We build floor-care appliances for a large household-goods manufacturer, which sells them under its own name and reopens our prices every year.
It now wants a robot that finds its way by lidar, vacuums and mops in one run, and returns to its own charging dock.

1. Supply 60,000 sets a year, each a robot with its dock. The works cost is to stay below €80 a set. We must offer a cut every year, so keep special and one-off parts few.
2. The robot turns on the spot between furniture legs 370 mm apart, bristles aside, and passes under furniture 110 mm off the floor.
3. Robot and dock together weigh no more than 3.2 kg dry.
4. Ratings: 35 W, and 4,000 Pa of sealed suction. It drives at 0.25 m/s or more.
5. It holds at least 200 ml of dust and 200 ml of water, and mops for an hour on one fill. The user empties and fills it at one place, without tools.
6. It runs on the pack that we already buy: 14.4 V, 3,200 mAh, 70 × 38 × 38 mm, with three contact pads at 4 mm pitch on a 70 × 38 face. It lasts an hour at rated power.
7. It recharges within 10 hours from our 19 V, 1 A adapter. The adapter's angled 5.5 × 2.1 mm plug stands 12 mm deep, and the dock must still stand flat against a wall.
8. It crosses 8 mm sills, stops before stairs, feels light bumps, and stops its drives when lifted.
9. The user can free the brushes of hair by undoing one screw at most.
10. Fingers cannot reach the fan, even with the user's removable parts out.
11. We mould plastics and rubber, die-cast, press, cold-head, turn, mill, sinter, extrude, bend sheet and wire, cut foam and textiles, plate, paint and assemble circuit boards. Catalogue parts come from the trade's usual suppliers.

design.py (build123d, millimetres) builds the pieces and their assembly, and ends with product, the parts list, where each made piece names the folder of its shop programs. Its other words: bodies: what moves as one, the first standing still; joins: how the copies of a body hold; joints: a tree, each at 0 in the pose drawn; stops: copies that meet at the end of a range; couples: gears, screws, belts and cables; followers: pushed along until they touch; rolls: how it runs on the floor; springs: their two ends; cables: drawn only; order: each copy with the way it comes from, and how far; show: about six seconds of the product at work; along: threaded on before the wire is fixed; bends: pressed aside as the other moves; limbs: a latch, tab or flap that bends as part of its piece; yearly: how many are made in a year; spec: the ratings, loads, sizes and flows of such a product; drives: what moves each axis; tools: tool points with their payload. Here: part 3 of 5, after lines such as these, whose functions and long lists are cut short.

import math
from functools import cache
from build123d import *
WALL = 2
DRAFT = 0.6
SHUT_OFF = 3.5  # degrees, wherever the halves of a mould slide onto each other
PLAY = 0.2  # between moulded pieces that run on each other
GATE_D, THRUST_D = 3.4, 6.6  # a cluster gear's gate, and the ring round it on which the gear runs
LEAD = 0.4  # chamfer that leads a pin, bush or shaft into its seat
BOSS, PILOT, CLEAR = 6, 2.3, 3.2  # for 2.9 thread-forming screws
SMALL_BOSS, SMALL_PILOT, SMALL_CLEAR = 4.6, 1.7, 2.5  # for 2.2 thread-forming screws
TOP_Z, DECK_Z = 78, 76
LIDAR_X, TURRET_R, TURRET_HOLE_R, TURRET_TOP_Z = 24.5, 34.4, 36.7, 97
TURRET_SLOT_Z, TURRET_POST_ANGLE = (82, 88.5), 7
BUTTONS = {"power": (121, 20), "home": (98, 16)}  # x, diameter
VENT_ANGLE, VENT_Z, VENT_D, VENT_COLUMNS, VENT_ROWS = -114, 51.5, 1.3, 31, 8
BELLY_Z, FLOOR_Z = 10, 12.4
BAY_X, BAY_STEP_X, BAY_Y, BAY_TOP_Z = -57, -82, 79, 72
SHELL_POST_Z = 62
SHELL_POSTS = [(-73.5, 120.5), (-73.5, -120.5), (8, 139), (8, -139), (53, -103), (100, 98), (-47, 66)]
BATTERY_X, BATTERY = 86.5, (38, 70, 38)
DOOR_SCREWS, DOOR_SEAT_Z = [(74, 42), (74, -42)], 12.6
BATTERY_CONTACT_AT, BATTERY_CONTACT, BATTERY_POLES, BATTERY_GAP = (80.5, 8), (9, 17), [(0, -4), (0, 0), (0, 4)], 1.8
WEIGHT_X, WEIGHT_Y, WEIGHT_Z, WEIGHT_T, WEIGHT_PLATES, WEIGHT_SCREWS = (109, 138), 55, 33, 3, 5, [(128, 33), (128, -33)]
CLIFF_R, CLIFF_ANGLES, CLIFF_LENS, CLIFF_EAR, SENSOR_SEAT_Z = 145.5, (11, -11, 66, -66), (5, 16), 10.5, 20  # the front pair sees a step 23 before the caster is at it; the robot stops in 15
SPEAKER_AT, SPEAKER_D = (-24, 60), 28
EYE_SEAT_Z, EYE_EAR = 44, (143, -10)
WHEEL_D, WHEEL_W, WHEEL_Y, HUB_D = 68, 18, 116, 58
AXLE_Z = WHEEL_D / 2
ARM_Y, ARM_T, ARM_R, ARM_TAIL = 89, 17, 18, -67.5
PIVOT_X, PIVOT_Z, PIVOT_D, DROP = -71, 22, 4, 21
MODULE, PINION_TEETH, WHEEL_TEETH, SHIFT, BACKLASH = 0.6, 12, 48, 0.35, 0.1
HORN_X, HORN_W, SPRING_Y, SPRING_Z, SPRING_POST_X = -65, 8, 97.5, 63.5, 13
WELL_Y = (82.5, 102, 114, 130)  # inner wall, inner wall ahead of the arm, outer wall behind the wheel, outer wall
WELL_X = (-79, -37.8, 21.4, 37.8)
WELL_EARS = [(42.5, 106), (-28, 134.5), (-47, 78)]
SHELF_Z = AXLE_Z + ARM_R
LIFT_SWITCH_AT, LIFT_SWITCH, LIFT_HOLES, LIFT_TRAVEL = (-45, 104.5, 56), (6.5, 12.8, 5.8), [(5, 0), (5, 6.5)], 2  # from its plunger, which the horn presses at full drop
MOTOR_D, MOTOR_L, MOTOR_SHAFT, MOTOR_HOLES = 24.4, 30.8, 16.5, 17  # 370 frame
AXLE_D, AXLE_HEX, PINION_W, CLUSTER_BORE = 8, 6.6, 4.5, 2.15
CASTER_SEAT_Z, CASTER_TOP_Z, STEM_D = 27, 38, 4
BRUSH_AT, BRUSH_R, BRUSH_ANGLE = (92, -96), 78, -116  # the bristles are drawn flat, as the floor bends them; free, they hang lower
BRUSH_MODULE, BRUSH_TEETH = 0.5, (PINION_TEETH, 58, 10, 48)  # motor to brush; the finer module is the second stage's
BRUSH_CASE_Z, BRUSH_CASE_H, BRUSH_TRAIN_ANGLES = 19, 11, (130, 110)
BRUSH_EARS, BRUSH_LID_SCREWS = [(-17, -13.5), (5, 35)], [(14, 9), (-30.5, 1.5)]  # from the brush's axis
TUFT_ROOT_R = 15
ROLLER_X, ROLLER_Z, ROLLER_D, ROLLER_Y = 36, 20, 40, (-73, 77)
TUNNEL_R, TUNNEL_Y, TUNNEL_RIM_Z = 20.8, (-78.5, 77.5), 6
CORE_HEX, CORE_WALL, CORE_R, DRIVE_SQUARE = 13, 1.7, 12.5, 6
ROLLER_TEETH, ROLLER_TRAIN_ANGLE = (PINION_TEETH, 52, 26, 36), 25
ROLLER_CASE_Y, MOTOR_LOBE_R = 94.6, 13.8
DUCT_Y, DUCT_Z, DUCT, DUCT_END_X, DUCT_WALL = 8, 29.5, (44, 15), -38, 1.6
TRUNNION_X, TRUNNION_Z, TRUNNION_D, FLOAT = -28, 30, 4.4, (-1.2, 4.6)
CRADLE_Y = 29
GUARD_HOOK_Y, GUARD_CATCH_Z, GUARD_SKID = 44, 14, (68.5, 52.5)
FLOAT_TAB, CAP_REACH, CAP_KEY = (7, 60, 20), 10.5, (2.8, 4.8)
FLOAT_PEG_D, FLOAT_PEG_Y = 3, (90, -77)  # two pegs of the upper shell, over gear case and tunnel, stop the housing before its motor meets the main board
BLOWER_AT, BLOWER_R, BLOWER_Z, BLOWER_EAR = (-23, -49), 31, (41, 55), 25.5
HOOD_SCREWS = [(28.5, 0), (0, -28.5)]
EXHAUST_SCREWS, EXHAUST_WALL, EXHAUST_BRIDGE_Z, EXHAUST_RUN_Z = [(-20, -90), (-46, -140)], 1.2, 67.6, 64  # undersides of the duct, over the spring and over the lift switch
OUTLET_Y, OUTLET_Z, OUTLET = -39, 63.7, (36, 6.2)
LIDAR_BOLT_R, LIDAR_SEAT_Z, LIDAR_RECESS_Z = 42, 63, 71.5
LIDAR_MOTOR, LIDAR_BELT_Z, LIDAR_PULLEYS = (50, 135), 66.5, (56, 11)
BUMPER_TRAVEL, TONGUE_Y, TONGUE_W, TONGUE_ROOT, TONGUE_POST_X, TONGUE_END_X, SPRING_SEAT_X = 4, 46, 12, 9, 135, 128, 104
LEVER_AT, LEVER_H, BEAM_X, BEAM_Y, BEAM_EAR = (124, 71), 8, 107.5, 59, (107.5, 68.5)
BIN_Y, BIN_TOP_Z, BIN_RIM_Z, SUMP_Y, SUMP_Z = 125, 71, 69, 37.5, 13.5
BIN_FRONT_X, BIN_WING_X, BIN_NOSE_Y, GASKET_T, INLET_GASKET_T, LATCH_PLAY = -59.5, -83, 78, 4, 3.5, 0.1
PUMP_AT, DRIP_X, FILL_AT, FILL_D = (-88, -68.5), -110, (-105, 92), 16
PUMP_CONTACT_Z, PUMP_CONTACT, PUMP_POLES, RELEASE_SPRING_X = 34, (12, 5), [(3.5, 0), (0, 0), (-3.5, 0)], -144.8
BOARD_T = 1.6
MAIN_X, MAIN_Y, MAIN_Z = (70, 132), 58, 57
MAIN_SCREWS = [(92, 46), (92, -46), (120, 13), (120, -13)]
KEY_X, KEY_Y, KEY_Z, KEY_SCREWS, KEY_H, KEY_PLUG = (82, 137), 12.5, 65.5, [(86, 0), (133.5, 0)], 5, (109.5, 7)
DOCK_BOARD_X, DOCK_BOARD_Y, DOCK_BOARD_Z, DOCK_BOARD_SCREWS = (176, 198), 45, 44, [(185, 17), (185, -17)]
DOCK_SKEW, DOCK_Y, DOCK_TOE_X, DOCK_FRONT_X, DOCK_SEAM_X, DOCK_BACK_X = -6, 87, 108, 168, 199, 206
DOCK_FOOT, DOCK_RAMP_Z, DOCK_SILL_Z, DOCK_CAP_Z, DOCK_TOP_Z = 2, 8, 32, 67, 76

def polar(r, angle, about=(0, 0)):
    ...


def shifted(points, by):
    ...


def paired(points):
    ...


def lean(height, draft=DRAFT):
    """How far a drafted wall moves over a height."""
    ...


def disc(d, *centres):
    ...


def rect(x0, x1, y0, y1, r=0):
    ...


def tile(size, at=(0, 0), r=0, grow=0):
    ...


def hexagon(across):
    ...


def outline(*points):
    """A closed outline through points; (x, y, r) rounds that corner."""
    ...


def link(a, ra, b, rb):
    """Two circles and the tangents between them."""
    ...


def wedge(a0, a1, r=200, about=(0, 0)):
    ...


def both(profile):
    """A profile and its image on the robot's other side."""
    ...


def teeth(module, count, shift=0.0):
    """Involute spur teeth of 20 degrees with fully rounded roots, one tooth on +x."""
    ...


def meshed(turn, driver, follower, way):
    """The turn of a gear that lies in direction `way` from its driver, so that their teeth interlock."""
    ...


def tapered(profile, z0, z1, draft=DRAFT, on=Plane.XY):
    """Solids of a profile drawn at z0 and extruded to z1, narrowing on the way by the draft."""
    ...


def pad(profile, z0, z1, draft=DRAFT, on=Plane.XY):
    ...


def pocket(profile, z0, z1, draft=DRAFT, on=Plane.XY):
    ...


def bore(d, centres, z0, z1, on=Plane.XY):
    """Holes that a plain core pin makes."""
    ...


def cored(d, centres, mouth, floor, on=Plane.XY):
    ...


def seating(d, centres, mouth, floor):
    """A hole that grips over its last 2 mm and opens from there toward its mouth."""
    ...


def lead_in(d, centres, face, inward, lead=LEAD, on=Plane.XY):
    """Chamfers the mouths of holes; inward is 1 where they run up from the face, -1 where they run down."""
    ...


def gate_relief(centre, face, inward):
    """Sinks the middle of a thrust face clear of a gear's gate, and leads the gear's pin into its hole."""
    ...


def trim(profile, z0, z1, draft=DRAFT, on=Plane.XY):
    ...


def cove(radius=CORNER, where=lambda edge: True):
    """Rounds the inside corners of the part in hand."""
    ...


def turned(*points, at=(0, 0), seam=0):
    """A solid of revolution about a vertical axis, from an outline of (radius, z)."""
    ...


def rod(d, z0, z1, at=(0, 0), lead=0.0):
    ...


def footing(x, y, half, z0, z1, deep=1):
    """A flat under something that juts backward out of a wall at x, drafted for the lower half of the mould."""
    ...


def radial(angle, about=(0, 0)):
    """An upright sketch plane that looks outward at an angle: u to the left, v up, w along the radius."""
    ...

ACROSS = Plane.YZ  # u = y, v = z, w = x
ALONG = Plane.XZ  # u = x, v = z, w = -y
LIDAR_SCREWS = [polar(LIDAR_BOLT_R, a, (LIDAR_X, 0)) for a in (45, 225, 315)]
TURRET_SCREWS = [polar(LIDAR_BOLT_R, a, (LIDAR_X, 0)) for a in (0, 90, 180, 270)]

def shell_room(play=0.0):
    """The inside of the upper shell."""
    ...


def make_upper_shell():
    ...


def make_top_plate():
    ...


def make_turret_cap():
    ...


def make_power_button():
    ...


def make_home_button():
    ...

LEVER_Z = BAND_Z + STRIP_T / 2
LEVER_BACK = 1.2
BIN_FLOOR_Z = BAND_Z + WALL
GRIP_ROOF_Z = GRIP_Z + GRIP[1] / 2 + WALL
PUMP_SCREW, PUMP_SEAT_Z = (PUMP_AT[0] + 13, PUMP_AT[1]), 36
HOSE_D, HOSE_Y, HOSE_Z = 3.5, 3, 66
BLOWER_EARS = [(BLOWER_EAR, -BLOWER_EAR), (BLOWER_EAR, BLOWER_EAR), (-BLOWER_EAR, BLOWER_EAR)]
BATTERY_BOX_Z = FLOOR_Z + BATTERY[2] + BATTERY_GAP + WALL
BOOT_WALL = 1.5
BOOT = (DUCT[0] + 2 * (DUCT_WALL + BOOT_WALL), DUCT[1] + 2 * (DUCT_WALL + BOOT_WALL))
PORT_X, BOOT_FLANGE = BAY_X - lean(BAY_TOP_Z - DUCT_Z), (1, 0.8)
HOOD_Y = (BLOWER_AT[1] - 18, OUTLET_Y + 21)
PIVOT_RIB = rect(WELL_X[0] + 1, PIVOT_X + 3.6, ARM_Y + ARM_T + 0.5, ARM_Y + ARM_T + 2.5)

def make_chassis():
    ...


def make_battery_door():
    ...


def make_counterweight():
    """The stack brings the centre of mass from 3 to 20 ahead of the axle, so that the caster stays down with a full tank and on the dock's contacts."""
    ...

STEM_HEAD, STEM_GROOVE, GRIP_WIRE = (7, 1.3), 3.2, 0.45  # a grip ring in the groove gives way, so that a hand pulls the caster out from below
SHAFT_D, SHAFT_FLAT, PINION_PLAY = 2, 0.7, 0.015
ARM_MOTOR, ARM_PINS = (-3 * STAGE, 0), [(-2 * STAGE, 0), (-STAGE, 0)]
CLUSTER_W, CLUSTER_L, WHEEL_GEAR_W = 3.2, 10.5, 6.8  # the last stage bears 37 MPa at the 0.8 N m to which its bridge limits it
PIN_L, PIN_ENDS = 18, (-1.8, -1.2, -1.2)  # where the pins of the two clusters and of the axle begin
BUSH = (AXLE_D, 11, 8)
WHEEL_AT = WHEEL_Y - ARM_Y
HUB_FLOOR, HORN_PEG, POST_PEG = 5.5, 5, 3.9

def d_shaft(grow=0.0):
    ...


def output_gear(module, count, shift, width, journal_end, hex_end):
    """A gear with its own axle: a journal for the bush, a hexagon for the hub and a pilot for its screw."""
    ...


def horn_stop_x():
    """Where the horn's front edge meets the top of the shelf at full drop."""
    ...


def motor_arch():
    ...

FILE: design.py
@cache
def make_left_wheel_housing():
    def hollow(inset):
        x, top = WELL_X[3] - inset, WHEEL_D + 4 - inset
        with BuildPart() as room:
            pad(outline((-x, PIVOT_Z), (x, PIVOT_Z), (x - 0.55, top, 30 - inset), (0.55 - x, top, 30 - inset)), -90, -140, 0, ALONG)
            trim(rect(-50, 50, WELL_Y[1] + inset, WELL_Y[3] - inset), PIVOT_Z, top)
            pad(rect(WELL_X[0] + inset, WELL_X[2] - inset, WELL_Y[0] + inset, WELL_Y[2] - inset, 3 - inset), PIVOT_Z, SHELF_Z + WALL - inset)
        return room.part

    shelf = SHELF_Z + WALL
    with BuildPart() as housing:
        add(hollow(0))
        pad([tile((10.5, 8), (x + dx, y), 2) if dx else tile((8, 10.5), (x, y + dy), 2) for (x, y), (dx, dy) in zip(WELL_EARS, [(-1.5, 0), (0, -1.5), (0, 1.5)])], PIVOT_Z, PIVOT_Z + WALL, 0)
        add(hollow(WALL), mode=Mode.SUBTRACT)
        cove(where=lambda edge: edge.length > 1 and abs(edge.center().Y - WELL_Y[2]) > 1)
        pad(PIVOT_RIB, PIVOT_Z, SHELF_Z + 1, -DRAFT)
        add(motor_arch(), mode=Mode.SUBTRACT)
        pocket(disc(PIVOT_D + 0.05, (PIVOT_X, PIVOT_Z)), -WELL_Y[0] + 1, -WELL_Y[2] + 3, 0, ALONG)
        slot = (HORN_X - HORN_W / 2 - 1.6, horn_stop_x())
        pocket(rect(*slot, SPRING_Y - 4.5, ARM_Y + ARM_T + 0.15), SHELF_Z, shelf, 0)
        # a fence keeps the spring on the horn's peg, and the deck keeps it on its post
        pad(rect(*slot, SPRING_Y - 6.3, SPRING_Y - 4.6), shelf, SPRING_Z + 3)
        pad(link((SPRING_POST_X, SPRING_Y), 2, (SPRING_POST_X + 5.5, SPRING_Y), 1.5), SPRING_Z - 0.6, shelf, -DRAFT)
        pad(disc(POST_PEG, (SPRING_POST_X, SPRING_Y)), SPRING_Z - 0.6, DECK_Z - WALL - 0.4)
        # seat, peg and screw hole of the lift switch
        peg, screw = shifted(LIFT_HOLES, LIFT_SWITCH_AT)
        pad([link(peg, 1.6, screw, 2.2), rect(LIFT_SWITCH_AT[0] + 0.5, LIFT_SWITCH_AT[0] + 2, peg[1] - 2, screw[1] + 2)], shelf, LIFT_SWITCH_AT[2])
        pad(disc(1.95, peg), LIFT_SWITCH_AT[2], LIFT_SWITCH_AT[2] + 3)
        cored(1.55, [screw], LIFT_SWITCH_AT[2], SHELF_Z - 0.5)
        bore(CLEAR, WELL_EARS, PIVOT_Z, PIVOT_Z + WALL)
    return housing.part


@cache
def make_right_wheel_housing():
    with BuildPart() as housing:
        add(make_left_wheel_housing().mirror(Plane.XZ))
    return housing.part


# ======== Side brush
BRUSH_SHIFT = 0.4
BRUSH_CLUSTER_AT = polar(BRUSH_MODULE * sum(BRUSH_TEETH[2:]) / 2, BRUSH_TRAIN_ANGLES[0])
BRUSH_MOTOR_AT = polar(MODULE * sum(BRUSH_TEETH[:2]) / 2, BRUSH_TRAIN_ANGLES[1], BRUSH_CLUSTER_AT)
BRUSH_MOTOR_SCREWS = [polar(MOTOR_HOLES / 2, BRUSH_TRAIN_ANGLES[1] + side * 90, BRUSH_MOTOR_AT) for side in (1, -1)]
BRUSH_GEAR_TOP, BRUSH_NECK, BRUSH_SOCKET_Z, BRUSH_SCREW_Z, BRUSH_PIN_L = 7, -7, 8.7, 7.2, 14
BRUSH_HUB_Z, BRUSH_ARM_Z, TUFT_PEG = 4.6, (7.4, 9.3), (3.6, 2.2)


def brush_case_plan(inset=0.0):
    return disc(2 * (14.9 - inset)).rotate(Axis.Z, BRUSH_TRAIN_ANGLES[0]) + disc(2 * (21.4 - inset), BRUSH_CLUSTER_AT) + disc(2 * (14 - inset), BRUSH_MOTOR_AT)

@cache
def make_brush_case():
    with BuildPart() as case:
        pad(brush_case_plan() + disc(SMALL_BOSS + 0.6, *BRUSH_LID_SCREWS), 0, BRUSH_CASE_H)
        pocket(brush_case_plan(1.8), BRUSH_CASE_H, WALL)
        pad([disc(BUSH[1] + 4)], 0, BRUSH_NECK)
        cove(0.8, lambda edge: edge.geom_type == GeomType.CIRCLE)
        pad([link(ear, 3.8, polar(7, a, ear), 3.8) for ear, a in zip(BRUSH_EARS, (55, 215))], 0, WALL, 0)
        pad(disc(4.6, BRUSH_CLUSTER_AT), 0, -1.5, 0)
        seating(BUSH[1] - 0.04, [(0, 0)], BRUSH_NECK, BRUSH_NECK + BUSH[2])
        pocket(disc(AXLE_D + 0.8), 0, WALL, 2)
        lead_in(BUSH[1] + 0.1, [(0, 0)], BRUSH_NECK, 1)
        bore(2.05, [BRUSH_CLUSTER_AT], 0, WALL)
        lead_in(2.05, [BRUSH_CLUSTER_AT], WALL, -1)
        bore(CLEAR, BRUSH_EARS, 0, WALL)
        cored(SMALL_PILOT, BRUSH_LID_SCREWS, BRUSH_CASE_H, 1.5)
    return case.part


@cache
def make_brush_lid():
    pin_end = BRUSH_PIN_L - BRUSH_CASE_H + 0.1
    with BuildPart() as lid:
        pad(brush_case_plan() + disc(SMALL_BOSS + 0.6, *BRUSH_LID_SCREWS), 0, WALL, 0)
        pad(disc(THRUST_D, BRUSH_CLUSTER_AT), 0, -0.3, 0)
        pad(disc(5, BRUSH_CLUSTER_AT), WALL, pin_end + 1, 0)
        pad(brush_case_plan(1.85) - brush_case_plan(3.1) - disc(30, BRUSH_MOTOR_AT), 0, -1.2, 10)  # spigot
        bore(2.05, [BRUSH_CLUSTER_AT], -1, pin_end)
        gate_relief(BRUSH_CLUSTER_AT, -0.3, 1)
        bore(6.6, [BRUSH_MOTOR_AT], 0, WALL)
        lead_in(6.6, [BRUSH_MOTOR_AT], WALL, -1)
        bore(2.7, BRUSH_MOTOR_SCREWS, 0, WALL)
        bore(SMALL_CLEAR, BRUSH_LID_SCREWS, 0, WALL)
    return lid.part


@cache
def make_brush_cluster():
    with BuildPart() as gear:
        pad(teeth(BRUSH_MODULE, BRUSH_TEETH[2], BRUSH_SHIFT), 0, 5.5, 0)
        pad(teeth(MODULE, BRUSH_TEETH[1], -SHIFT), 5.5, 8.4, 0)
        pocket(disc(29) - disc(8), 8.4, 7.2, 0)
        bore(CLUSTER_BORE, [(0, 0)], 0, 8.4)
        lead_in(CLUSTER_BORE, [(0, 0)], 0, 1, 0.3)
    return gear.part


@cache
def make_brush_gear():
    return output_gear(BRUSH_MODULE, BRUSH_TEETH[3], -BRUSH_SHIFT, 4.5, BRUSH_GEAR_TOP - BRUSH_NECK + 0.15, BRUSH_CASE_Z + BRUSH_GEAR_TOP - BRUSH_SOCKET_Z)


TUFT_ROOTS = [polar(TUFT_ROOT_R, 120 * k) for k in range(3)]


@cache
def make_brush_hub():
    """A dome that rides up a rug's edge, with its screw sunk in it."""
    top, (low, high) = BRUSH_CASE_Z + BRUSH_NECK - 0.15, BRUSH_ARM_Z
    with BuildPart() as hub:
        pad([link((0, 0), 5, p, 3.4) for p in TUFT_ROOTS], low, high, 0)
        add(turned((0, BRUSH_SCREW_Z), (2.9, BRUSH_SCREW_Z), (3, BRUSH_HUB_Z), (4.2, BRUSH_HUB_Z), (12, low), (12, high), (5.6, high), (5.5, top), (0, top)))
        add(turned((5.6, high), (5.7, low - 0.2), (10.8, high - 0.4), (10.8, high)), mode=Mode.SUBTRACT)
        pocket(hexagon(AXLE_HEX + 0.1), top, BRUSH_SOCKET_Z)
        bore(CLEAR, [(0, 0)], BRUSH_HUB_Z, top)
        pocket([tile(TUFT_PEG, (TUFT_ROOT_R, 0), grow=0.03).rotate(Axis.Z, 120 * k) for k in range(3)], low, high, 0)
    return hub.part


@cache
def make_bristle_tuft():
    tip, (low, high) = BRUSH_R - TUFT_ROOT_R, BRUSH_ARM_Z
    with BuildPart() as tuft:
        pad(outline((-2.4, low), (4, low), (18, 1.7), (tip, 1.7), (tip, 0.2), (17.6, 0.2), (3.6, low - 1.5), (-2.4, low - 1.5)), -1.8, 1.8, 0, ALONG)
        pad(tile(TUFT_PEG), low, high - 0.1, 0)
    return tuft.part


# ======== Roller unit
ROLLER_AT = (ROLLER_X, ROLLER_Z)
ROLLER_CLUSTER_AT = polar(MODULE * sum(ROLLER_TEETH[2:]) / 2, ROLLER_TRAIN_ANGLE, ROLLER_AT)
ROLLER_MOTOR_AT = polar(MODULE * sum(ROLLER_TEETH[:2]) / 2, ROLLER_TRAIN_ANGLE, ROLLER_CLUSTER_AT)
ROLLER_MOTOR_SCREWS = [polar(MOTOR_HOLES / 2, ROLLER_TRAIN_ANGLE + side * 90, ROLLER_MOTOR_AT) for side in (1, -1)]
ROLLER_CASE_SCREWS = [polar(14.9, 130, ROLLER_AT), polar(19.6, 100, ROLLER_CLUSTER_AT), polar(15.1, -22, ROLLER_MOTOR_AT)]
ROLLER_PLATE_Y, ROLLER_GEAR_Y, ROLLER_BUSH = TUNNEL_Y[1] + 2.5, 82, (12, 14, 3)
ROLLER_BUSH_Y, ROLLER_PIN_Y = TUNNEL_Y[1] + 1.2, 79
CAP, CAP_Y, CAP_POCKET_Y = 15, (-86.5, -78.7), -92.2
ROLLER_L = ROLLER_Y[1] - ROLLER_Y[0]
SKIRT_X = TUNNEL_R + WALL
DUCT_FOOTING, TAB_FOOTING = (DUCT_Y, DUCT[0] / 2 + DUCT_WALL + 2, TUNNEL_RIM_Z, TRUNNION_Z), (FLOAT_TAB[1], 5, TUNNEL_RIM_Z, FLOAT_TAB[2])  # y, half width, foot, top


def roller_case_plan(inset=0.0):
    return link(ROLLER_AT, 13.6 - inset, ROLLER_CLUSTER_AT, 18.3 - inset) + link(ROLLER_CLUSTER_AT, 18.3 - inset, ROLLER_MOTOR_AT, MOTOR_LOBE_R - inset)


def roller_case_rim(inset=0.0):
    lobes = zip((ROLLER_AT, ROLLER_CLUSTER_AT, ROLLER_MOTOR_AT), (10, 13, 12.5), ROLLER_CASE_SCREWS)
    return roller_case_plan(inset) + [link(centre, r - inset, screw, 2.8 - inset) for centre, r, screw in lobes]


def float_pegs():
    """Each peg ends on the crest of a round of the housing, as that stands at the top of its float."""
    lobe = MOTOR_LOBE_R - lean(FLOAT_PEG_Y[0] - FLOAT_PEG_D / 2 - TUNNEL_Y[1])
    pegs = []
    for (x, z), r, y in zip((ROLLER_MOTOR_AT, ROLLER_AT), (lobe, SKIRT_X), FLOAT_PEG_Y):
        arm = Vector(x - TRUNNION_X, z - TRUNNION_Z).rotate(Axis.Z, FLOAT[1])
        pegs += tapered(disc(FLOAT_PEG_D, (TRUNNION_X + arm.X, y)), TRUNNION_Z + arm.Y + r, DECK_Z - 1, -DRAFT)
    return pegs


def dirt_way():
    return tapered(tile(DUCT, (DUCT_Y, DUCT_Z), 2, -0.65), ROLLER_X - 8, -70, -DRAFT, ACROSS)[0]


@cache
def make_roller_housing():
    def tunnel(r, y0, y1):
        with BuildPart() as shape:
            pad(outline((ROLLER_X - r - 0.15, TUNNEL_RIM_Z), (ROLLER_X + r + 0.15, TUNNEL_RIM_Z), (ROLLER_X + r - 0.25, ROLLER_Z + r, r - 0.3), (ROLLER_X - r + 0.25, ROLLER_Z + r, r - 0.3)), -100, 100, 0, ALONG)
            trim(rect(0, 70, y0, y1), TUNNEL_RIM_Z, 50)
        return shape.part

    hooks = [rect(ROLLER_X - SKIRT_X - 1, ROLLER_X + SKIRT_X + 1, side * GUARD_HOOK_Y - 5, side * GUARD_HOOK_Y + 5) for side in (1, -1)]
    with BuildPart() as housing:
        # gear case on the left end; the motor bears on two square ribs
        pad(roller_case_rim(), -TUNNEL_Y[1], -ROLLER_CASE_Y, on=ALONG)
        pocket(roller_case_plan(1.6), -ROLLER_CASE_Y, -ROLLER_PLATE_Y, on=ALONG)
        pad([disc(ROLLER_BUSH[1] + 3.4, ROLLER_AT), disc(5, ROLLER_CLUSTER_AT)], -ROLLER_PLATE_Y, -ROLLER_GEAR_Y + 0.3, 0, ALONG)
        cove(0.8, lambda edge: edge.center().Y < ROLLER_GEAR_Y)
        ribs = [tile((2.4, 20), (ROLLER_MOTOR_AT[0] + x, TUNNEL_Y[1])) for x in (-7, 7)]
        pocket(rect(0, 100, 70, TUNNEL_Y[1]) - ribs, ROLLER_Z, 55, -DRAFT)
        add(tunnel(SKIRT_X, TUNNEL_Y[0] - WALL, ROLLER_PLATE_Y))
        pad(hooks, TUNNEL_RIM_Z, GUARD_CATCH_Z)
        pad(both(tile((2 * SKIRT_X + 4.4, 1.6), (ROLLER_X, GUARD_HOOK_Y + 4.5))), TUNNEL_RIM_Z, GUARD_CATCH_Z + 2)  # stops beside the guard's hooks
        pad(rect(ROLLER_X - CAP / 2 - 2.1, ROLLER_X + CAP / 2 + 2.1, CAP_POCKET_Y - 2, TUNNEL_Y[0]), TUNNEL_RIM_Z, ROLLER_Z + CAP / 2 + 2.1)
        duct = rect(DUCT_END_X, ROLLER_X - 8, DUCT_Y - DUCT[0] / 2 - DUCT_WALL, DUCT_Y + DUCT[0] / 2 + DUCT_WALL)
        pad(duct, TRUNNION_Z, DUCT_Z + DUCT[1] / 2 + DUCT_WALL)
        with BuildPart():
            pad(duct, TRUNNION_Z, DUCT_Z - DUCT[1] / 2 - DUCT_WALL)
            footing(ROLLER_X - SKIRT_X - 0.15, *DUCT_FOOTING, 5)
            cove(where=lambda edge: edge.center().X < ROLLER_X - SKIRT_X)
        footing(ROLLER_X - SKIRT_X - 0.15, *TAB_FOOTING)
        pad(disc(TRUNNION_D, (TRUNNION_X, TRUNNION_Z)), -DUCT_Y - CRADLE_Y - 1.8, -DUCT_Y + CRADLE_Y + 1.8, 0, ALONG)
        pad(rect(FLOAT_TAB[0] - 5, ROLLER_X - TUNNEL_R, FLOAT_TAB[1] - 4, FLOAT_TAB[1] + 4), FLOAT_TAB[2], FLOAT_TAB[2] + WALL, 0)
        add([tunnel(TUNNEL_R, *TUNNEL_Y), dirt_way()], mode=Mode.SUBTRACT)
        pocket(rect(ROLLER_X - CAP / 2 - 0.3, ROLLER_X + CAP / 2 + 0.3, CAP_POCKET_Y, TUNNEL_Y[0] + 1), TUNNEL_RIM_Z, ROLLER_Z + CAP / 2 + 0.05)
        cove(where=lambda edge: edge.center().Y < ROLLER_Y[0] or ROLLER_Y[1] < edge.center().Y < TUNNEL_Y[1] - 0.05)
        add(roller_case_holes(), mode=Mode.SUBTRACT)
    return housing.part


def roller_case_holes():
    holes = [(ROLLER_BUSH[1] - 0.04, [ROLLER_AT], ROLLER_BUSH_Y), (ROLLER_BUSH[0] + 0.5, [ROLLER_AT], TUNNEL_Y[1] - 1), (2.05, [ROLLER_CLUSTER_AT], ROLLER_PIN_Y), (6.6, [ROLLER_MOTOR_AT], TUNNEL_Y[1]), (CLEAR, ROLLER_MOTOR_SCREWS, TUNNEL_Y[1]), (SMALL_PILOT, ROLLER_CASE_SCREWS, 84)]
    mouths = [tapered(disc(d, at), 0.3 - ROLLER_GEAR_Y + LEAD, 0.3 - ROLLER_GEAR_Y, -45, ALONG)[0] for d, at in ((ROLLER_BUSH[1] - 0.04, ROLLER_AT), (2.05, ROLLER_CLUSTER_AT))]
    return mouths + [s for d, centres, y in holes for s in tapered(disc(d, *centres), -y, -100, -DRAFT * (d == SMALL_PILOT), ALONG)]


@cache
def make_roller_gear_cover():
    """Drawn with z toward the gears."""
    with BuildPart() as cover:
        pad(roller_case_rim(0.15), -WALL, 0, 0)
        pad(roller_case_plan(1.65) - roller_case_plan(2.9) - disc(38, ROLLER_CLUSTER_AT), 0, 1.2, 10)  # spigot
        pad(disc(5, ROLLER_CLUSTER_AT), -WALL - 1.5, 0, 0)
        pad(disc(THRUST_D, ROLLER_CLUSTER_AT), 0, 1.2, 0)
        bore(2.05, [ROLLER_CLUSTER_AT], ROLLER_CASE_Y - ROLLER_PIN_Y - PIN_L - PLAY, 1.2)
        gate_relief(ROLLER_CLUSTER_AT, 1.2, -1)
        bore(3.2, [ROLLER_AT], -WALL, 0)
        lead_in(3.2, [ROLLER_AT], 0, -1, 0.3)
        bore(SMALL_CLEAR, ROLLER_CASE_SCREWS, -WALL, 0)
    return cover.part


@cache
def make_roller_cluster():
    with BuildPart() as gear:
        pad(teeth(MODULE, ROLLER_TEETH[2]), 0, 8, 0)
        pad(teeth(MODULE, ROLLER_TEETH[1], -SHIFT), 8, 8 + CLUSTER_W, 0)
        pocket(disc(10.4) - disc(5.2), 0, 7)
        pocket(disc(25) - disc(6), 8 + CLUSTER_W, 10.2, 0)
        bore(CLUSTER_BORE, [(0, 0)], 0, 8 + CLUSTER_W)
        lead_in(CLUSTER_BORE, [(0, 0)], 0, 1)
    return gear.part


@cache
def make_roller_gear():
    mouth, cover = TUNNEL_Y[1] + 0.2 - ROLLER_GEAR_Y, ROLLER_CASE_Y - ROLLER_GEAR_Y
    with BuildPart() as gear:
        pad(teeth(MODULE, ROLLER_TEETH[3]), 0, 5, 0)
        pad(disc(ROLLER_BUSH[0] - 0.15), mouth, 0, 0)
        pocket(disc(16.6) - disc(7.5), 5, 3, 0)
        pad(disc(4), 5, cover - PLAY)
        pad(disc(3), 5, cover + WALL + 0.5, 0)  # its gate stands clear of the cover
        pocket(tile((DRIVE_SQUARE + 0.3,) * 2, r=0.5), mouth, 1.4)
    return gear.part


def dovetail(grow=0.0):
    """Corners of a strip's foot in the roller core, along +x."""
    foot = CORE_HEX / 2 + CORE_WALL
    return [(CORE_R, -1.1 - grow), (foot - grow, -1.9 - grow), (foot - grow, 1.9 + grow), (CORE_R, 1.1 + grow)]


def core_section():
    foot = CORE_HEX / 2 + CORE_WALL
    rib = [(foot, -3.4), (CORE_R, -2.6), *dovetail(), (CORE_R, 2.6), (foot, 3.4), (foot, foot * math.tan(math.radians(30)))]
    spun = lambda p, a: polar(p[1], a + 90, polar(p[0], a))
    return [spun(p, 60 * k) for k in range(6) for p in rib], [polar(CORE_HEX / math.sqrt(3), 30 + 60 * k) for k in range(6)]


def blade_section(t):
    return [*dovetail(-0.05), (CORE_R + 0.8, t / 2), (ROLLER_D / 2, t / 2), (ROLLER_D / 2, -t / 2), (CORE_R + 0.8, -t / 2)]


def roller_strip(section, holes=()):
    with BuildPart() as strip:
        pad(outline(*section) - [outline(*h) for h in holes] if holes else outline(*section), 0, ROLLER_L - 2 * WALL, 0)
    return strip.part


@cache
def make_roller_core():
    section, hole = core_section()
    return roller_strip(section, [hole])


@cache
def make_roller_blade():
    return roller_strip(blade_section(1.2))


@cache
def make_bristle_strip():
    return roller_strip(blade_section(2.2))


def roller_end(stub, length, collar=0):
    """A flange on z = 0 with a hexagon that is cemented into the core, and a stub on its other side."""
    with BuildPart() as end:
        pad(disc(2 * CORE_R + 3), 0, WALL, 0)
        pad(hexagon(CORE_HEX - 0.08).rotate(Axis.Z, 30), 0, -3, 0)
        pad(hexagon(CORE_HEX - 0.08).rotate(Axis.Z, 30), -3, -8, 1)
        pocket(disc(9), -8, 0)
        pad(stub, WALL + length - 3, WALL + length, 0)
        pad(stub, WALL + length - 3, WALL, -DRAFT)
        if collar:
            pad(disc(6.7), WALL, WALL + collar)
        cored(2.2, [(0, 0)], 0, length)
    return end.part


@cache
def make_roller_drive_end():
    return roller_end(tile((DRIVE_SQUARE,) * 2, r=0.8), 5)


@cache
def make_roller_idle_end():
    return roller_end(disc(5.02), ROLLER_Y[0] - CAP_Y[0] - 1.8, ROLLER_Y[0] - CAP_Y[0] - WALL - 5)


@cache
def make_bearing_cap():
    length = CAP_Y[1] - CAP_Y[0]
    with BuildPart() as cap:
        pad(tile((CAP, CAP), r=2), length, 0)
        seating(10.96, [(0, 0)], length, WALL)
        lead_in(11.05, [(0, 0)], length, -1)
        pocket(disc(8.6), WALL, 1.2, 5)
    return cap.part


GUARD_Z, LIP_X, LIP_Y = TUNNEL_RIM_Z - WALL, ROLLER_X - 17, 58
GUARD_CATCH_X, GUARD_HOOK_W = SKIRT_X + 1.05, 7.3
GUARD_HOOKS = [(side, y) for side in (1, -1) for y in (GUARD_HOOK_Y, -GUARD_HOOK_Y)]
SKID_FOOT, SKID_TIP = (ROLLER_X + GUARD_CATCH_X + 1.7, GUARD_Z), (GUARD_SKID[0], BELLY_Z + 0.5)


def barb_cores():
    """The room under each barb of the guard, down through its plate."""
    rooms = [rect(ROLLER_X + side * (GUARD_CATCH_X - 1.6), ROLLER_X + side * (GUARD_CATCH_X + 0.9), y - GUARD_HOOK_W / 2, y + GUARD_HOOK_W / 2) for side, y in GUARD_HOOKS]
    return tapered(rooms, GUARD_Z, GUARD_CATCH_Z + 0.7, SHUT_OFF)


@cache
def make_roller_guard():
    catch = GUARD_CATCH_X
    # the rear barbs are square; the front ones are ramped at 45 degrees, so that a hand pulls that edge down and unhooks the guard
    barbs = {-1: [(catch, GUARD_CATCH_Z), (catch - 0.7, GUARD_CATCH_Z)], 1: [(catch, GUARD_CATCH_Z - 0.13), (catch - 0.7, GUARD_CATCH_Z + 0.57)]}
    head = [(catch - 0.7, GUARD_CATCH_Z + 0.9), (catch + 0.6, GUARD_CATCH_Z + 2.9), (catch + 1.3, GUARD_CATCH_Z + 2.9), (catch + 1.6, GUARD_Z), (catch + 0.1, GUARD_Z)]
    skid = outline((ROLLER_X + catch - 0.4, GUARD_Z), SKID_FOOT, SKID_TIP, (ROLLER_X + catch - 0.3, BELLY_Z + 0.5))
    with BuildPart() as guard:
        pad(rect(ROLLER_X - catch - 1.7, ROLLER_X + catch + 1.7, TUNNEL_Y[0] - WALL, ROLLER_PLATE_Y, 3) + rect(ROLLER_X - 9.6, ROLLER_X + 9.6, CAP_POCKET_Y - 2, 0, 1), GUARD_Z, TUNNEL_RIM_Z, 0)
        pocket(rect(ROLLER_X - 15, ROLLER_X + 15, ROLLER_Y[0] - 1, ROLLER_Y[1] + 0.3, 2), GUARD_Z, TUNNEL_RIM_Z, 0)
        add(barb_cores(), mode=Mode.SUBTRACT)
        for side, y in GUARD_HOOKS:
            with BuildPart():
                pad(outline(*[(ROLLER_X + side * x, z) for x, z in barbs[side] + head]), -y - 4, -y + 4, 0, ALONG)
                trim(rect(0, 70, y - GUARD_HOOK_W / 2, y + GUARD_HOOK_W / 2), GUARD_Z, GUARD_CATCH_Z + 3, SHUT_OFF)
        for y in (GUARD_SKID[1], -GUARD_SKID[1]):  # skids that lift the housing over a sill
            pad(skid, y - 1.2, y + 1.2, 0, ALONG)
        # a seat and a stop for the bearing cap
        pad(tile((2, 7), (ROLLER_X, CAP_Y[0] + 2.5)), TUNNEL_RIM_Z, ROLLER_Z - CAP / 2 - 0.05)
        pad(tile((10, 2), (ROLLER_X, CAP_Y[0] - 1.1)), TUNNEL_RIM_Z, ROLLER_Z - 2)
    return guard.part


LIP_SECTION = [(-3.5, 0), (1.5, 0), (3.8, -3.5), (2.9, -4), (0.9, -1.1), (-3.5, -1.1)]


@cache
def make_guard_lip():
    with BuildPart() as lip:
        pad(outline(*LIP_SECTION), -LIP_Y, LIP_Y, 0)
    return lip.part


@cache
def make_duct_boot():
    """Drawn with z along the duct. Flange and bead button it into the bay's wall, its thin waist bends, and its cuff is stretched over the duct."""
    bead, mouth = PORT_X + 2.7, DUCT_END_X + 4
    with BuildPart() as boot:
        pad(tile(BOOT, r=5, grow=BOOT_FLANGE[0]), PORT_X, PORT_X + BOOT_FLANGE[1], 0)
        pad(tile(BOOT, r=4), PORT_X, bead, 0)
        pad(tile(BOOT, r=4.6, grow=0.6), bead, bead + 1.2, 20)
        pad(tile(BOOT, r=2, grow=-1.1), bead, DUCT_END_X, 0)
        pad(tile(BOOT, r=4), DUCT_END_X - 1, mouth, 0)
        pocket(tile(BOOT, r=0.5, grow=-BOOT_WALL - 0.5), PORT_X, mouth, 0)
    return boot.part


@cache
def make_inlet_gasket():
    with BuildPart() as gasket:
        pad(tile(BOOT, r=6.5, grow=3.2) - tile(DUCT, r=2, grow=1), 0, INLET_GASKET_T, 0)
    return gasket.part


# ======== Air ducts; drawn about the blower's axis, on its top face
HOOD_H, HOOD_WALL, INLET_D = 16, 1.6, 28
EXHAUST_MOUTH, GUARD_SLOT, GUARD_BAR = (-29, -11, -30, -21), 3.6, 1.3


def hood_plan(inset=0.0, rear=BAY_X - BLOWER_AT[0]):
    (y0, y1), r = (y - BLOWER_AT[1] for y in HOOD_Y), 17.4 - inset
    return outline((rear, y0 + inset), (r, -r, r - 0.5), (r, r - 5.5, r - 0.5), (BAY_X + 4 - BLOWER_AT[0], y1 - inset - 0.1), (rear, y1 - inset))


def hood_room():
    with BuildPart() as room:
        pad(hood_plan(HOOD_WALL, -70), 0, HOOD_H, 0)
        trim(rect(-40, 40, HOOD_WALL + 0.55, HOOD_H - HOOD_WALL - 0.55), 20, -70, -DRAFT, ACROSS)
        fillet([edge for edge in edges() if edge.center().X > -60 and edge.bounding_box().size.Z < 2], HOOD_WALL / 2)
    return room.part.solid()


@cache
def make_blower_hood():
    with BuildPart() as hood:
        pad(hood_plan(), 0, HOOD_H)
        pad([link(p, 2.9, (p[0] / 2, p[1] / 2), 4) for p in HOOD_SCREWS], 0, WALL, 0)
        add(hood_room(), mode=Mode.SUBTRACT)
        pocket([disc(INLET_D) & tile((40, GUARD_SLOT), (0, (k - 2.5) * (GUARD_SLOT + GUARD_BAR))) for k in range(6)], 0, 4, 0)  # a grille keeps fingers off the impeller
        bore(SMALL_CLEAR, HOOD_SCREWS, 0, WALL)
    return hood.part


@cache
def make_exhaust_duct():
    """A trough that the deck closes, drawn in its place: a well on the blower, a bridge over the spring, a run beside the wheel, and a pocket behind the grille."""
    def trough(i):
        top, rear, front = DECK_Z, -58.5 + i, -29 - i
        well = rect(-54.5 + i, -28 - i, -90.5 + i, -67.6 - i)
        bridge = outline((-54.5 + i, -67.6 - i), (-28 - i / 2, -67.6 - i), (-12 - i, -83.6 - i / 2), (-12 - i, -101 + i), (-24.5 - i, -101 + i), (-24.5 - i, -112 + i), (rear, -112 + i), (rear, -86 - i), (-54.5 + i, -82 - i))
        run = outline((-49 + i, -101.6 - i), (front, -101.6 - i), (front, -170), (-110, -170), (-110, -128.4 - i), (rear - 8, -128.4 - i), (rear, -120.4 - i / 2), (rear, -107 - i), (-49 + i, -107 - i))
        floors = [(well, BLOWER_Z[1] + 2), (bridge, EXHAUST_BRIDGE_Z), (run, EXHAUST_RUN_Z), (run - disc(2 * (154.4 + i)), VENT_Z - 15)]
        return [solid for plan, z in floors for solid in tapered(plan, top, z + i)]

    with BuildPart() as duct:
        add(trough(0))
        add(trough(EXHAUST_WALL), mode=Mode.SUBTRACT)
        cove(EXHAUST_WALL / 2)
        add(shell_room(0.1), mode=Mode.INTERSECT)
        pocket(rect(*EXHAUST_MOUTH).moved(Pos(BLOWER_AT)), BLOWER_Z[1], BLOWER_Z[1] + 4, 0)
        bore(SMALL_CLEAR, EXHAUST_SCREWS, EXHAUST_RUN_Z, DECK_Z)
    return duct.part


@cache
def make_exhaust_gasket():
    x0, x1, y0, y1 = EXHAUST_MOUTH
    with BuildPart() as gasket:
        pad(rect(x0 - 2.4, x1 + 3, y0 - 3, y1 + 2.4, 1) - rect(*EXHAUST_MOUTH, 1), 0, 3, 0)
    return gasket.part


GASKET, GASKET_HOLE, GASKET_DROP = (54, 18), (OUTLET[0] + 2, OUTLET[1] + 1.5), (-3, -1.2)


@cache
def make_hood_gasket():
    with BuildPart() as gasket:
        pad(tile(GASKET, GASKET_DROP, 2) - tile(GASKET_HOLE, r=2), 0, GASKET_T, 0)
    return gasket.part


@cache
def make_blower_mount():
    with BuildPart() as mount:
        pad(disc(9.4) - disc(CLEAR), 0, 2, 0)
    return mount.part


# ======== Springs and boards
SPRINGS = {  # wire, outside diameter, active coils, free length, fitted length
    "suspension": (0.8, 7, 48, 51.6, SPRING_POST_X - HORN_X + (POST_PEG + HORN_PEG) / 2),  # inside its hooks; with its initial tension and the arm's weight, 8.5 N at a wheel that carries 10.9
    "bumper": (0.4, 5, 10, 24, LEVER_AT[0] - LEVER_BACK - SPRING_SEAT_X - lean(WEIGHT_Z - LEVER_Z + 2.5)),
    "release": (0.45, 5, 12, 30, BIN_RIM_Z - WALL - GRIP_ROOF_Z),
}


def coil_spring(wire, outer, coils, free, fitted):
    """The room that the coils take; they and the hooks are not drawn"""
    with BuildPart() as spring:
        pad(disc(outer) - disc(outer - 2 * wire), 0, fitted, 0)
    return spring.part


@cache
def make_suspension_spring():
    return coil_spring(*SPRINGS["suspension"])


@cache
def make_bumper_spring():
    return coil_spring(*SPRINGS["bumper"])


@cache
def make_release_spring():
    return coil_spring(*SPRINGS["release"])


def bare_board(span, half_width, screws, hole):
    with BuildPart() as board:
        pad(rect(*span, -half_width, half_width, 2), 0, BOARD_T, 0)
        bore(hole, screws, 0, BOARD_T)
    return board.part


@cache
def make_main_board():
    return bare_board(MAIN_X, MAIN_Y, MAIN_SCREWS, CLEAR)


@cache
def make_key_board():
    return bare_board(KEY_X, KEY_Y, KEY_SCREWS, SMALL_CLEAR)


@cache
def make_dock_board():
    return bare_board(DOCK_BOARD_X, DOCK_BOARD_Y, DOCK_BOARD_SCREWS, SMALL_CLEAR)


# ======== Bought parts, to their catalogue sizes, but for the lidar's head
@cache
def make_screw(d, length, head, height, pointed=True):
    tip = [(d / 2, 0.8 * d - length), (0.1 * d, -length)] if pointed else [(d / 2, 0.35 - length), (d / 2 - 0.35, -length)]
    with BuildPart() as screw:
        add(turned((0, height), (0.32 * head, height), (head / 2, 0.55 * height), (head / 2, 0), (d / 2, 0), *tip, (0, -length)))
        pocket(tile((0.5 * head, 0.12 * head)) + tile((0.12 * head, 0.5 * head)), height, 0.35 * height, 0)
    return screw.part


@cache
def make_pin(d, length):
    with BuildPart() as pin:
        add(rod(d, 0, length, lead=d / 10))
    return pin.part


@cache
def make_ring(inner, outer, length, lead=0.0):
    a, b = inner / 2, outer / 2
    chamfered = [(a + lead, 0), (b - lead, 0), (b, lead), (b, length - lead), (b - lead, length), (a + lead, length), (a, length - lead), (a, lead)]
    with BuildPart() as ring:
        add(turned(*chamfered) if lead else turned((a, 0), (b, 0), (b, length), (a, length)))
    return ring.part


@cache
def make_grip_ring():
    with BuildPart() as ring:
        Torus(STEM_D / 2, GRIP_WIRE / 2)
        pocket(wedge(-25, 25, 5), -1, 1, 0)
    return ring.part


def motor_can(d, length, thread, encoder=False):
    """The mounting face lies on z = 0, with its tapped holes on y."""
    with BuildPart() as can:
        add(turned((0, 1.5), (3.25, 1.5), (3.25, 0), (d / 2, 0, 0.8), (d / 2, -length, 0.5), (0, -length)))
        pad([tile((0.5, 2), (x, 0)) for x in (-d / 2 + 2.5, d / 2 - 2.5)], -length, -length - 2, 0)  # tags
        if encoder:
            pad(disc(18), -length, -length - 1.2, 0)  # Hall board
        bore(SHAFT_D + 0.04, [(0, 0)], 2, -length - 3)
        bore(thread, paired([(0, MOTOR_HOLES / 2)]), 0, -4)
    return can.part


def motor_rotor(length, shaft, encoder=False):
    with BuildPart() as rotor:
        add(rod(SHAFT_D, -length - 4 * encoder, shaft - PINION_W))
        pad(d_shaft(), shaft - PINION_W, shaft - 0.3, 0)
        pad(d_shaft(), shaft - 0.3, shaft, 40)
        if encoder:
            add(rod(11, -length - 4, -length - 2))  # eight-pole magnet
    return rotor.part


@cache
def make_wheel_motor():
    return motor_can(MOTOR_D, MOTOR_L, 3, encoder=True)


@cache
def make_wheel_rotor():
    return motor_rotor(MOTOR_L, MOTOR_SHAFT, encoder=True)


@cache
def make_roller_motor():
    return motor_can(MOTOR_D, MOTOR_L, 3)


@cache
def make_roller_rotor():
    return motor_rotor(MOTOR_L, MOTOR_SHAFT)


BRUSH_MOTOR = (32, 19.5, 6.8)  # 500 frame: diameter, length, shaft


@cache
def make_brush_motor():
    return motor_can(*BRUSH_MOTOR[:2], 2.5)


@cache
def make_brush_rotor():
    return motor_rotor(*BRUSH_MOTOR[1:])


@cache
def make_blower():
    x0, x1, y0, y1 = EXHAUST_MOUTH
    h = BLOWER_Z[1] - BLOWER_Z[0]
    with BuildPart() as blower:
        pad(disc(2 * BLOWER_R) + rect(-BLOWER_R + 0.1, x1 + 2.5, y0 - 2.5, 0, 1), -h, 0, 0)
        pad([link(p, 4.4, (0.7 * p[0], 0.7 * p[1]), 6) for p in BLOWER_EARS], -h, WALL - h, 0)
        add(rod(26, -h - 17, -h, lead=1))
        pocket(disc(55, (-1.5, 1)) + rect(x0, x1, y0, 0), WALL - h, -1.6, 0)
        pocket([disc(INLET_D), rect(x0, x1, y0, y1)], -2, 0, 0)
        bore(3.05, [(0, 0)], -h - 15, 0)
        bore(CLEAR, BLOWER_EARS, -h, WALL - h)
        pad(disc(4, *HOOD_SCREWS), -8, -1, 0)
        bore(SMALL_PILOT, HOOD_SCREWS, 0, -6)
    return blower.part


@cache
def make_impeller():
    h = BLOWER_Z[1] - BLOWER_Z[0]
    with BuildPart() as impeller:
        add(turned((0, -h - 15), (1.5, -h - 15), (1.5, 2.6 - h), (25, 2.6 - h), (25, 3.8 - h), (5, 3.8 - h), (2, -5), (0, -5)))
        pad([outline(polar(11, a), polar(24.8, a - 42), polar(24.8, a - 39), polar(11, a + 7)) for a in range(0, 360, 40)], 3 - h, -2.4, 0)
    return impeller.part


LIDAR_MOTOR_AT = polar(*LIDAR_MOTOR)


@cache
def make_lidar_base():
    ears = shifted(LIDAR_SCREWS, (-LIDAR_X, 0))
    with BuildPart() as base:
        pad(disc(72) + link((0, 0), 20, LIDAR_MOTOR_AT, 14), LIDAR_SEAT_Z - 5, LIDAR_SEAT_Z, 0)
        pad([link(p, 3.8, (0.7 * p[0], 0.7 * p[1]), 6) for p in ears], LIDAR_SEAT_Z - WALL, LIDAR_SEAT_Z, 0)
        pad(disc(24.4, LIDAR_MOTOR_AT), LIDAR_SEAT_Z - 17, LIDAR_SEAT_Z - 5, 0)
        pad(disc(35), LIDAR_SEAT_Z, LIDAR_SEAT_Z + 8, 0)  # inner ring of the bearing, round the power coil
        bore(SHAFT_D + 0.04, [LIDAR_MOTOR_AT], LIDAR_SEAT_Z - 15, LIDAR_SEAT_Z)
        bore(CLEAR, ears, LIDAR_SEAT_Z - WALL, LIDAR_SEAT_Z)
    return base.part


def belt_groove(d):
    r = d / 2
    return [(r + 1.2, LIDAR_BELT_Z - 2), (r + 1.2, LIDAR_BELT_Z - 1.1), (r, LIDAR_BELT_Z - 1.1), (r, LIDAR_BELT_Z + 1.1), (r + 1.2, LIDAR_BELT_Z + 1.1), (r + 1.2, LIDAR_BELT_Z + 2)]


@cache
def make_lidar_head():
    top = TURRET_TOP_Z - 4
    with BuildPart() as head:
        add(turned((0, LIDAR_SEAT_Z + 8.05), (17.55, LIDAR_SEAT_Z + 8.05), (17.55, LIDAR_BELT_Z - 2), *belt_groove(LIDAR_PULLEYS[0]), (29.2, 72), (31.6, 74), (31.6, top, 1.5), (0, top)))
        pocket([disc(5, (-12, sum(TURRET_SLOT_Z) / 2)), disc(7, (12, sum(TURRET_SLOT_Z) / 2))], 24, 40, 0, radial(60))  # laser and lens
    return head.part


@cache
def make_lidar_pulley():
    with BuildPart() as pulley:
        add(turned((0, LIDAR_SEAT_Z - 15), (1, LIDAR_SEAT_Z - 15), (1, LIDAR_BELT_Z - 2), *belt_groove(LIDAR_PULLEYS[1]), (0, LIDAR_BELT_Z + 2)))
    return pulley.part

@cache
def make_lidar_belt():
    loop = lambda more: link((0, 0), LIDAR_PULLEYS[0] / 2 + more, LIDAR_MOTOR_AT, LIDAR_PULLEYS[1] / 2 + more)
    with BuildPart() as belt:
        pad(loop(1.6) - loop(0), LIDAR_BELT_Z - 0.8, LIDAR_BELT_Z + 0.8, 0)
    return belt.part


@cache
def make_battery():
    with BuildPart() as pack:
        pad(tile((BATTERY[0], BATTERY[2]), (0, BATTERY[2] / 2), 9), -BATTERY[1] / 2, BATTERY[1] / 2, 0, ALONG)
    return pack.part


SPEAKER_TAGS, PUMP_TAGS = paired([(0, 10.5)]), [(PUMP_AT[0] + 5, PUMP_AT[1] + y) for y in (3, -3)]


@cache
def make_speaker():
    with BuildPart() as speaker:
        add(turned((0, 1.5), (4, 1.5), (11, 0.4), (12, 0), (SPEAKER_D / 2 - 0.05, 0), (SPEAKER_D / 2 - 0.05, 3), (8, 3.5), (8, 5.5), (0, 5.5)))
        pad([tile((2, 0.5), p) for p in SPEAKER_TAGS], 3, 5, 0)
    return speaker.part


@cache
def make_cliff_sensor():
    """Drawn about its lens."""
    lens_z = SENSOR_SEAT_Z - 3.7
    with BuildPart() as sensor:
        pad(rect(-5.5, CLIFF_LENS[0] / 2, -10, 10, 1), SENSOR_SEAT_Z, SENSOR_SEAT_Z + 7.5, 0)
        pad(tile(CLIFF_LENS, r=1), lens_z, SENSOR_SEAT_Z, 0)
        pad(link((-CLIFF_EAR, 0), 2.8, (-3, 0), 4), SENSOR_SEAT_Z, SENSOR_SEAT_Z + WALL, 0)
        bore(3.2, paired([(0, 4.5)]), lens_z, lens_z + 0.8)
        bore(SMALL_CLEAR, [(-CLIFF_EAR, 0)], SENSOR_SEAT_Z, SENSOR_SEAT_Z + WALL)
    return sensor.part


def infrared_eye(lenses, vane=0):
    """Drawn where it looks along +x through the chassis's wall."""
    with BuildPart() as eye:
        pad(rect(141, 150, -6, 6, 1), EYE_SEAT_Z, EYE_SEAT_Z + 17, 0)
        pad(link(EYE_EAR, 3.2, (145, -3), 3.5), EYE_SEAT_Z, EYE_SEAT_Z + WALL, 0)
        bore(4.5, shifted(lenses, (0, EYE_SEAT_Z + 8)), 148.5, 151, ACROSS)
        if vane:
            pad(rect(150, 150 + vane, -0.5, 0.5), EYE_SEAT_Z + 3, EYE_SEAT_Z + 13, 0)
        bore(CLEAR, [EYE_EAR], EYE_SEAT_Z, EYE_SEAT_Z + WALL)
    return eye.part


@cache
def make_infrared_eye():
    return infrared_eye([(0, -4), (0, 4)])


@cache
def make_docking_eye():
    return infrared_eye([(-3, 0), (3, 0)], vane=4)


@cache
def make_beam_sensor():
    """A slotted light barrier with one ear; the vane enters along x."""
    ear = BEAM_EAR[1] - BEAM_Y
    with BuildPart() as sensor:
        pad(rect(-3, 3, -6.5, ear + 3, 1), 0, WALL, 0)
        pad(both(rect(-2.5, 2.5, 2.8, 6.3)), WALL, 9, 0)
        bore(SMALL_CLEAR, [(0, ear)], 0, WALL)
    return sensor.part


@cache
def make_lift_switch():
    """It lies on its side, with its plunger toward -x."""
    depth, length, height = LIFT_SWITCH
    middle = LIFT_HOLES[1][1] / 2
    with BuildPart() as switch:
        pad(rect(0, depth, middle - length / 2, middle + length / 2), 0, height, 0)
        bore(2.1, [(0, height / 2)], 0, 3.5, ACROSS)
        bore(2.05, LIFT_HOLES, 0, height)
        pad([tile((0.9, 0.4), (middle + y, height / 2)) for y in (-5.08, 0, 5.08)], depth, depth + 3, 0, ACROSS)
    return switch.part


@cache
def make_lift_plunger():
    with BuildPart() as plunger:
        add(turned((0, 1.5), (1, 1.5), (1, -LIFT_TRAVEL - 0.1, 0.9), (0, -LIFT_TRAVEL - 0.1)))
    return plunger.part


KEY_TRAVEL = 0.3


@cache
def make_key_switch():
    with BuildPart() as switch:
        pad(tile((6, 6)), 0, 3.5, 0)
        bore(3.6, [(0, 0)], 2 - KEY_TRAVEL, 3.5)
    return switch.part


@cache
def make_key_plunger():
    with BuildPart() as plunger:
        add(rod(3.5, 2, KEY_H))
    return plunger.part


PUMP_TOP_Z, PUMP_BARB_X = 56, PUMP_AT[0] - 4


@cache
def make_pump():
    with BuildPart() as pump:
        pad(tile((16, 12), PUMP_AT, 3), BIN_FLOOR_Z + 0.5, PUMP_TOP_Z, 0)
        pad(link(PUMP_SCREW, 2.8, PUMP_AT, 4), PUMP_SEAT_Z, PUMP_SEAT_Z + WALL, 0)
        barbs = [(PUMP_BARB_X, PUMP_AT[1] + y) for y in (HOSE_Y, -HOSE_Y)]
        add([turned((0, 0), (1.2, 0), (1.2, 2.5), (1.35, 2.5), (1.05, 4.5), (0, 4.5), at=p).moved(Pos(0, 0, PUMP_TOP_Z)) for p in barbs])
        pad([tile((1.5, 0.4), p) for p in PUMP_TAGS], PUMP_TOP_Z, PUMP_TOP_Z + 1.5, 0)
        bore(1.6, barbs, PUMP_TOP_Z - 4, PUMP_TOP_Z + 5)
        pocket(tile((5, 9), (PUMP_BARB_X, PUMP_AT[1]), 2), PUMP_TOP_Z - 6, PUMP_TOP_Z - 3, 0)
        bore(SMALL_CLEAR, [PUMP_SCREW], PUMP_SEAT_Z, PUMP_SEAT_Z + WALL)
    return pump.part


@cache
def make_reed_switch():
    with BuildPart() as reed:
        pad(tile((14, 3), r=0.5), 0, 3, 0)
    return reed.part


@cache
def make_hose(end_x, end_z):
    with BuildPart() as hose:
        with BuildLine() as way:
            FilletPolyline((PUMP_BARB_X, 0, PUMP_TOP_Z + 0.3), (PUMP_BARB_X, 0, HOSE_Z), (end_x, 0, HOSE_Z), (end_x, 0, end_z), radius=5)
        with BuildSketch(Plane((PUMP_BARB_X, 0, PUMP_TOP_Z + 0.3))):
            Circle(HOSE_D / 2)
            Circle(1.1, mode=Mode.SUBTRACT)
        sweep(path=way.line)
    return hose.part


def make_contact_block(size, poles, pins):
    """Half of a spring connector, with z out of its wall. Its pins are drawn half pressed in; without pins it has pads."""
    with BuildPart() as block:
        pad(tile(size, r=1, grow=-0.03), -3, 0.1, 0)
        pad(tile(size, r=1, grow=0.7), 0.1, 0.7, 0)  # flange
        pad(disc(1.6 if pins else 2.8, *poles), 0, pins or 0.8, 0)
    return block.part


@cache
def make_jack():
    with BuildPart() as jack:
        add(turned((1.05, -9), (1.05, 0), (0, 0), (0, -13), (3.25, -13), (3.25, -8), (4, -8), (4, 0), (5, 0), (5, 2), (2.85, 2), (2.85, -9)))
    return jack.part


@cache
def make_jack_nut():
    with BuildPart() as nut:
        pad(hexagon(13) - disc(8), 0, 4, 0)
    return nut.part


@cache
def make_foot():
    with BuildPart() as foot:
        add(turned((0, 0), (5, 0), (4.2, -DOCK_FOOT), (0, -DOCK_FOOT)))
    return foot.part


# ======== Where the copies stand
def down(points, z):
    return [Pos(x, y, z) for x, y in points]


def up(points, z):
    return [Pos(x, y, z) * Rot(180, 0, 0) for x, y in points]


def leftward(x, y, z, turn=0):
    """z of the piece points to the robot's left."""
    return Pos(x, y, z) * Rot(-90, 0, 0) * Rot(0, 0, turn)


def rightward(x, y, z):
    return Pos(x, y, z) * Rot(90, 0, 0)


def forward(x, y, z):
    return Pos(x, y, z) * ACROSS.location


SIDES = {"left": 1, "right": -1}
ARMS = [leftward(0, ARM_Y, AXLE_Z), rightward(0, -ARM_Y, AXLE_Z)]
WHEEL_TURNS = [0]
for _ in range(3):
    WHEEL_TURNS.append(meshed(WHEEL_TURNS[-1], PINION_TEETH, WHEEL_TEETH, 0))
WHEELS = [arm * Pos(0, 0, WHEEL_AT) * Rot(0, 0, WHEEL_TURNS[3]) for arm in ARMS]
WHEEL_MOTORS = [arm * up([ARM_MOTOR], ARM_T)[0] for arm in ARMS]

BRUSH_CASE = Pos(*BRUSH_AT, BRUSH_CASE_Z)
BRUSH_CLUSTER_TURN = meshed(BRUSH_ANGLE, BRUSH_TEETH[3], BRUSH_TEETH[2], BRUSH_TRAIN_ANGLES[0])
BRUSH_PINION_TURN = meshed(BRUSH_CLUSTER_TURN, BRUSH_TEETH[1], BRUSH_TEETH[0], BRUSH_TRAIN_ANGLES[1])
BRUSH_MOTOR_Z = BRUSH_CASE_H + WALL
BRUSH_MOTOR_PLACE = BRUSH_CASE * Pos(*BRUSH_MOTOR_AT, BRUSH_MOTOR_Z) * Rot(0, 0, BRUSH_TRAIN_ANGLES[1]) * Rot(180, 0, 0)
BRUSH = Pos(*BRUSH_AT, 0) * Rot(0, 0, BRUSH_ANGLE)

ROLLER_CLUSTER_TURN = meshed(0, ROLLER_TEETH[3], ROLLER_TEETH[2], -ROLLER_TRAIN_ANGLE)
ROLLER_PINION_TURN = meshed(ROLLER_CLUSTER_TURN, ROLLER_TEETH[1], ROLLER_TEETH[0], -ROLLER_TRAIN_ANGLE)
on_roller_case = lambda at, y, turn=0: leftward(at[0], y, at[1], turn)
ROLLER_MOTOR_PLACE = on_roller_case(ROLLER_MOTOR_AT, TUNNEL_Y[1], -ROLLER_TRAIN_ANGLE)
ROLLER = on_roller_case(ROLLER_AT, ROLLER_Y[0] + WALL)

BLOWER = Pos(*BLOWER_AT, BLOWER_Z[1])
LIDAR = Pos(LIDAR_X, 0, 0)
DOCK = Rot(0, 0, DOCK_SKEW)
KEY_TOP_Z = KEY_Z + BOARD_T
BAY_CONTACT_X = BAY_X - lean(BAY_TOP_Z - PUMP_CONTACT_Z)
LIFT_SWITCHES = [Pos(LIFT_SWITCH_AT), Pos(LIFT_SWITCH_AT[0], -LIFT_SWITCH_AT[1], LIFT_SWITCH_AT[2] + LIFT_SWITCH[2]) * Rot(180, 0, 0)]
LIFT_PLUNGER_Z = LIFT_SWITCH_AT[2] + LIFT_SWITCH[2] / 2
WEIGHT_TOP_Z = WEIGHT_Z + WEIGHT_PLATES * WEIGHT_T

if __name__ == "__main__":
    screw, long_screw, small_screw = make_screw(2.9, 9.5, 5.5, 2.4), make_screw(2.9, 13, 5.5, 2.4), make_screw(2.2, 6.5, 4.2, 1.8)
    motor_screw, brush_motor_screw = make_screw(3, 5, 5.6, 2.4, False), make_screw(2.5, 5, 5, 2.1, False)
    assembly = Compound(children=[
        Location() * make_chassis(),  # Chassis-1
        Location() * make_upper_shell(),  # Upper shell-1
        *[place * screw for place in up(SHELL_POSTS, SHELL_POST_Z - WALL)],  # Shell screw
        Location() * make_top_plate(),  # Top plate-1
        LIDAR * make_turret_cap(),  # Turret cap-1
        *[place * screw for place in down(TURRET_SCREWS, LIDAR_RECESS_Z + WALL)],  # Turret screw
        Pos(BUTTONS["power"][0], 0, TOP_Z) * make_power_button(),  # Power button-1
        Pos(BUTTONS["home"][0], 0, TOP_Z) * make_home_button(),  # Home button-1
        Pos(0, 0, KEY_Z) * make_key_board(),  # Key board-1
        *[Pos(x, 0, KEY_TOP_Z) * make_key_switch() for x, _ in BUTTONS.values()],  # Key switch
        *[Pos(x, 0, KEY_TOP_Z) * make_key_plunger() for x, _ in BUTTONS.values()],  # Key plunger
        *[place * small_screw for place in up(KEY_SCREWS, KEY_Z)],  # Key board screw
        Pos(0, 0, MAIN_Z) * make_main_board(),  # Main board-1
        *[place * screw for place in down(MAIN_SCREWS, MAIN_Z + BOARD_T)],  # Main board screw
        Pos(BATTERY_X, 0, FLOOR_Z) * make_battery(),  # Battery-1
        up([BATTERY_CONTACT_AT], BATTERY_BOX_Z - WALL + 0.1)[0] * make_contact_block(BATTERY_CONTACT, BATTERY_POLES, BATTERY_GAP + 0.1),  # Battery contact-1
        Location() * make_battery_door(),  # Battery door-1
        *[place * screw for place in up(DOOR_SCREWS, DOOR_SEAT_Z)],  # Door screw
        *[Pos(0, 0, WEIGHT_Z + k * WEIGHT_T) * make_counterweight() for k in range(WEIGHT_PLATES)],  # Counterweight
        *[place * make_screw(2.9, 22, 5.5, 2.4) for place in down(WEIGHT_SCREWS, WEIGHT_TOP_Z)],  # Weight screw
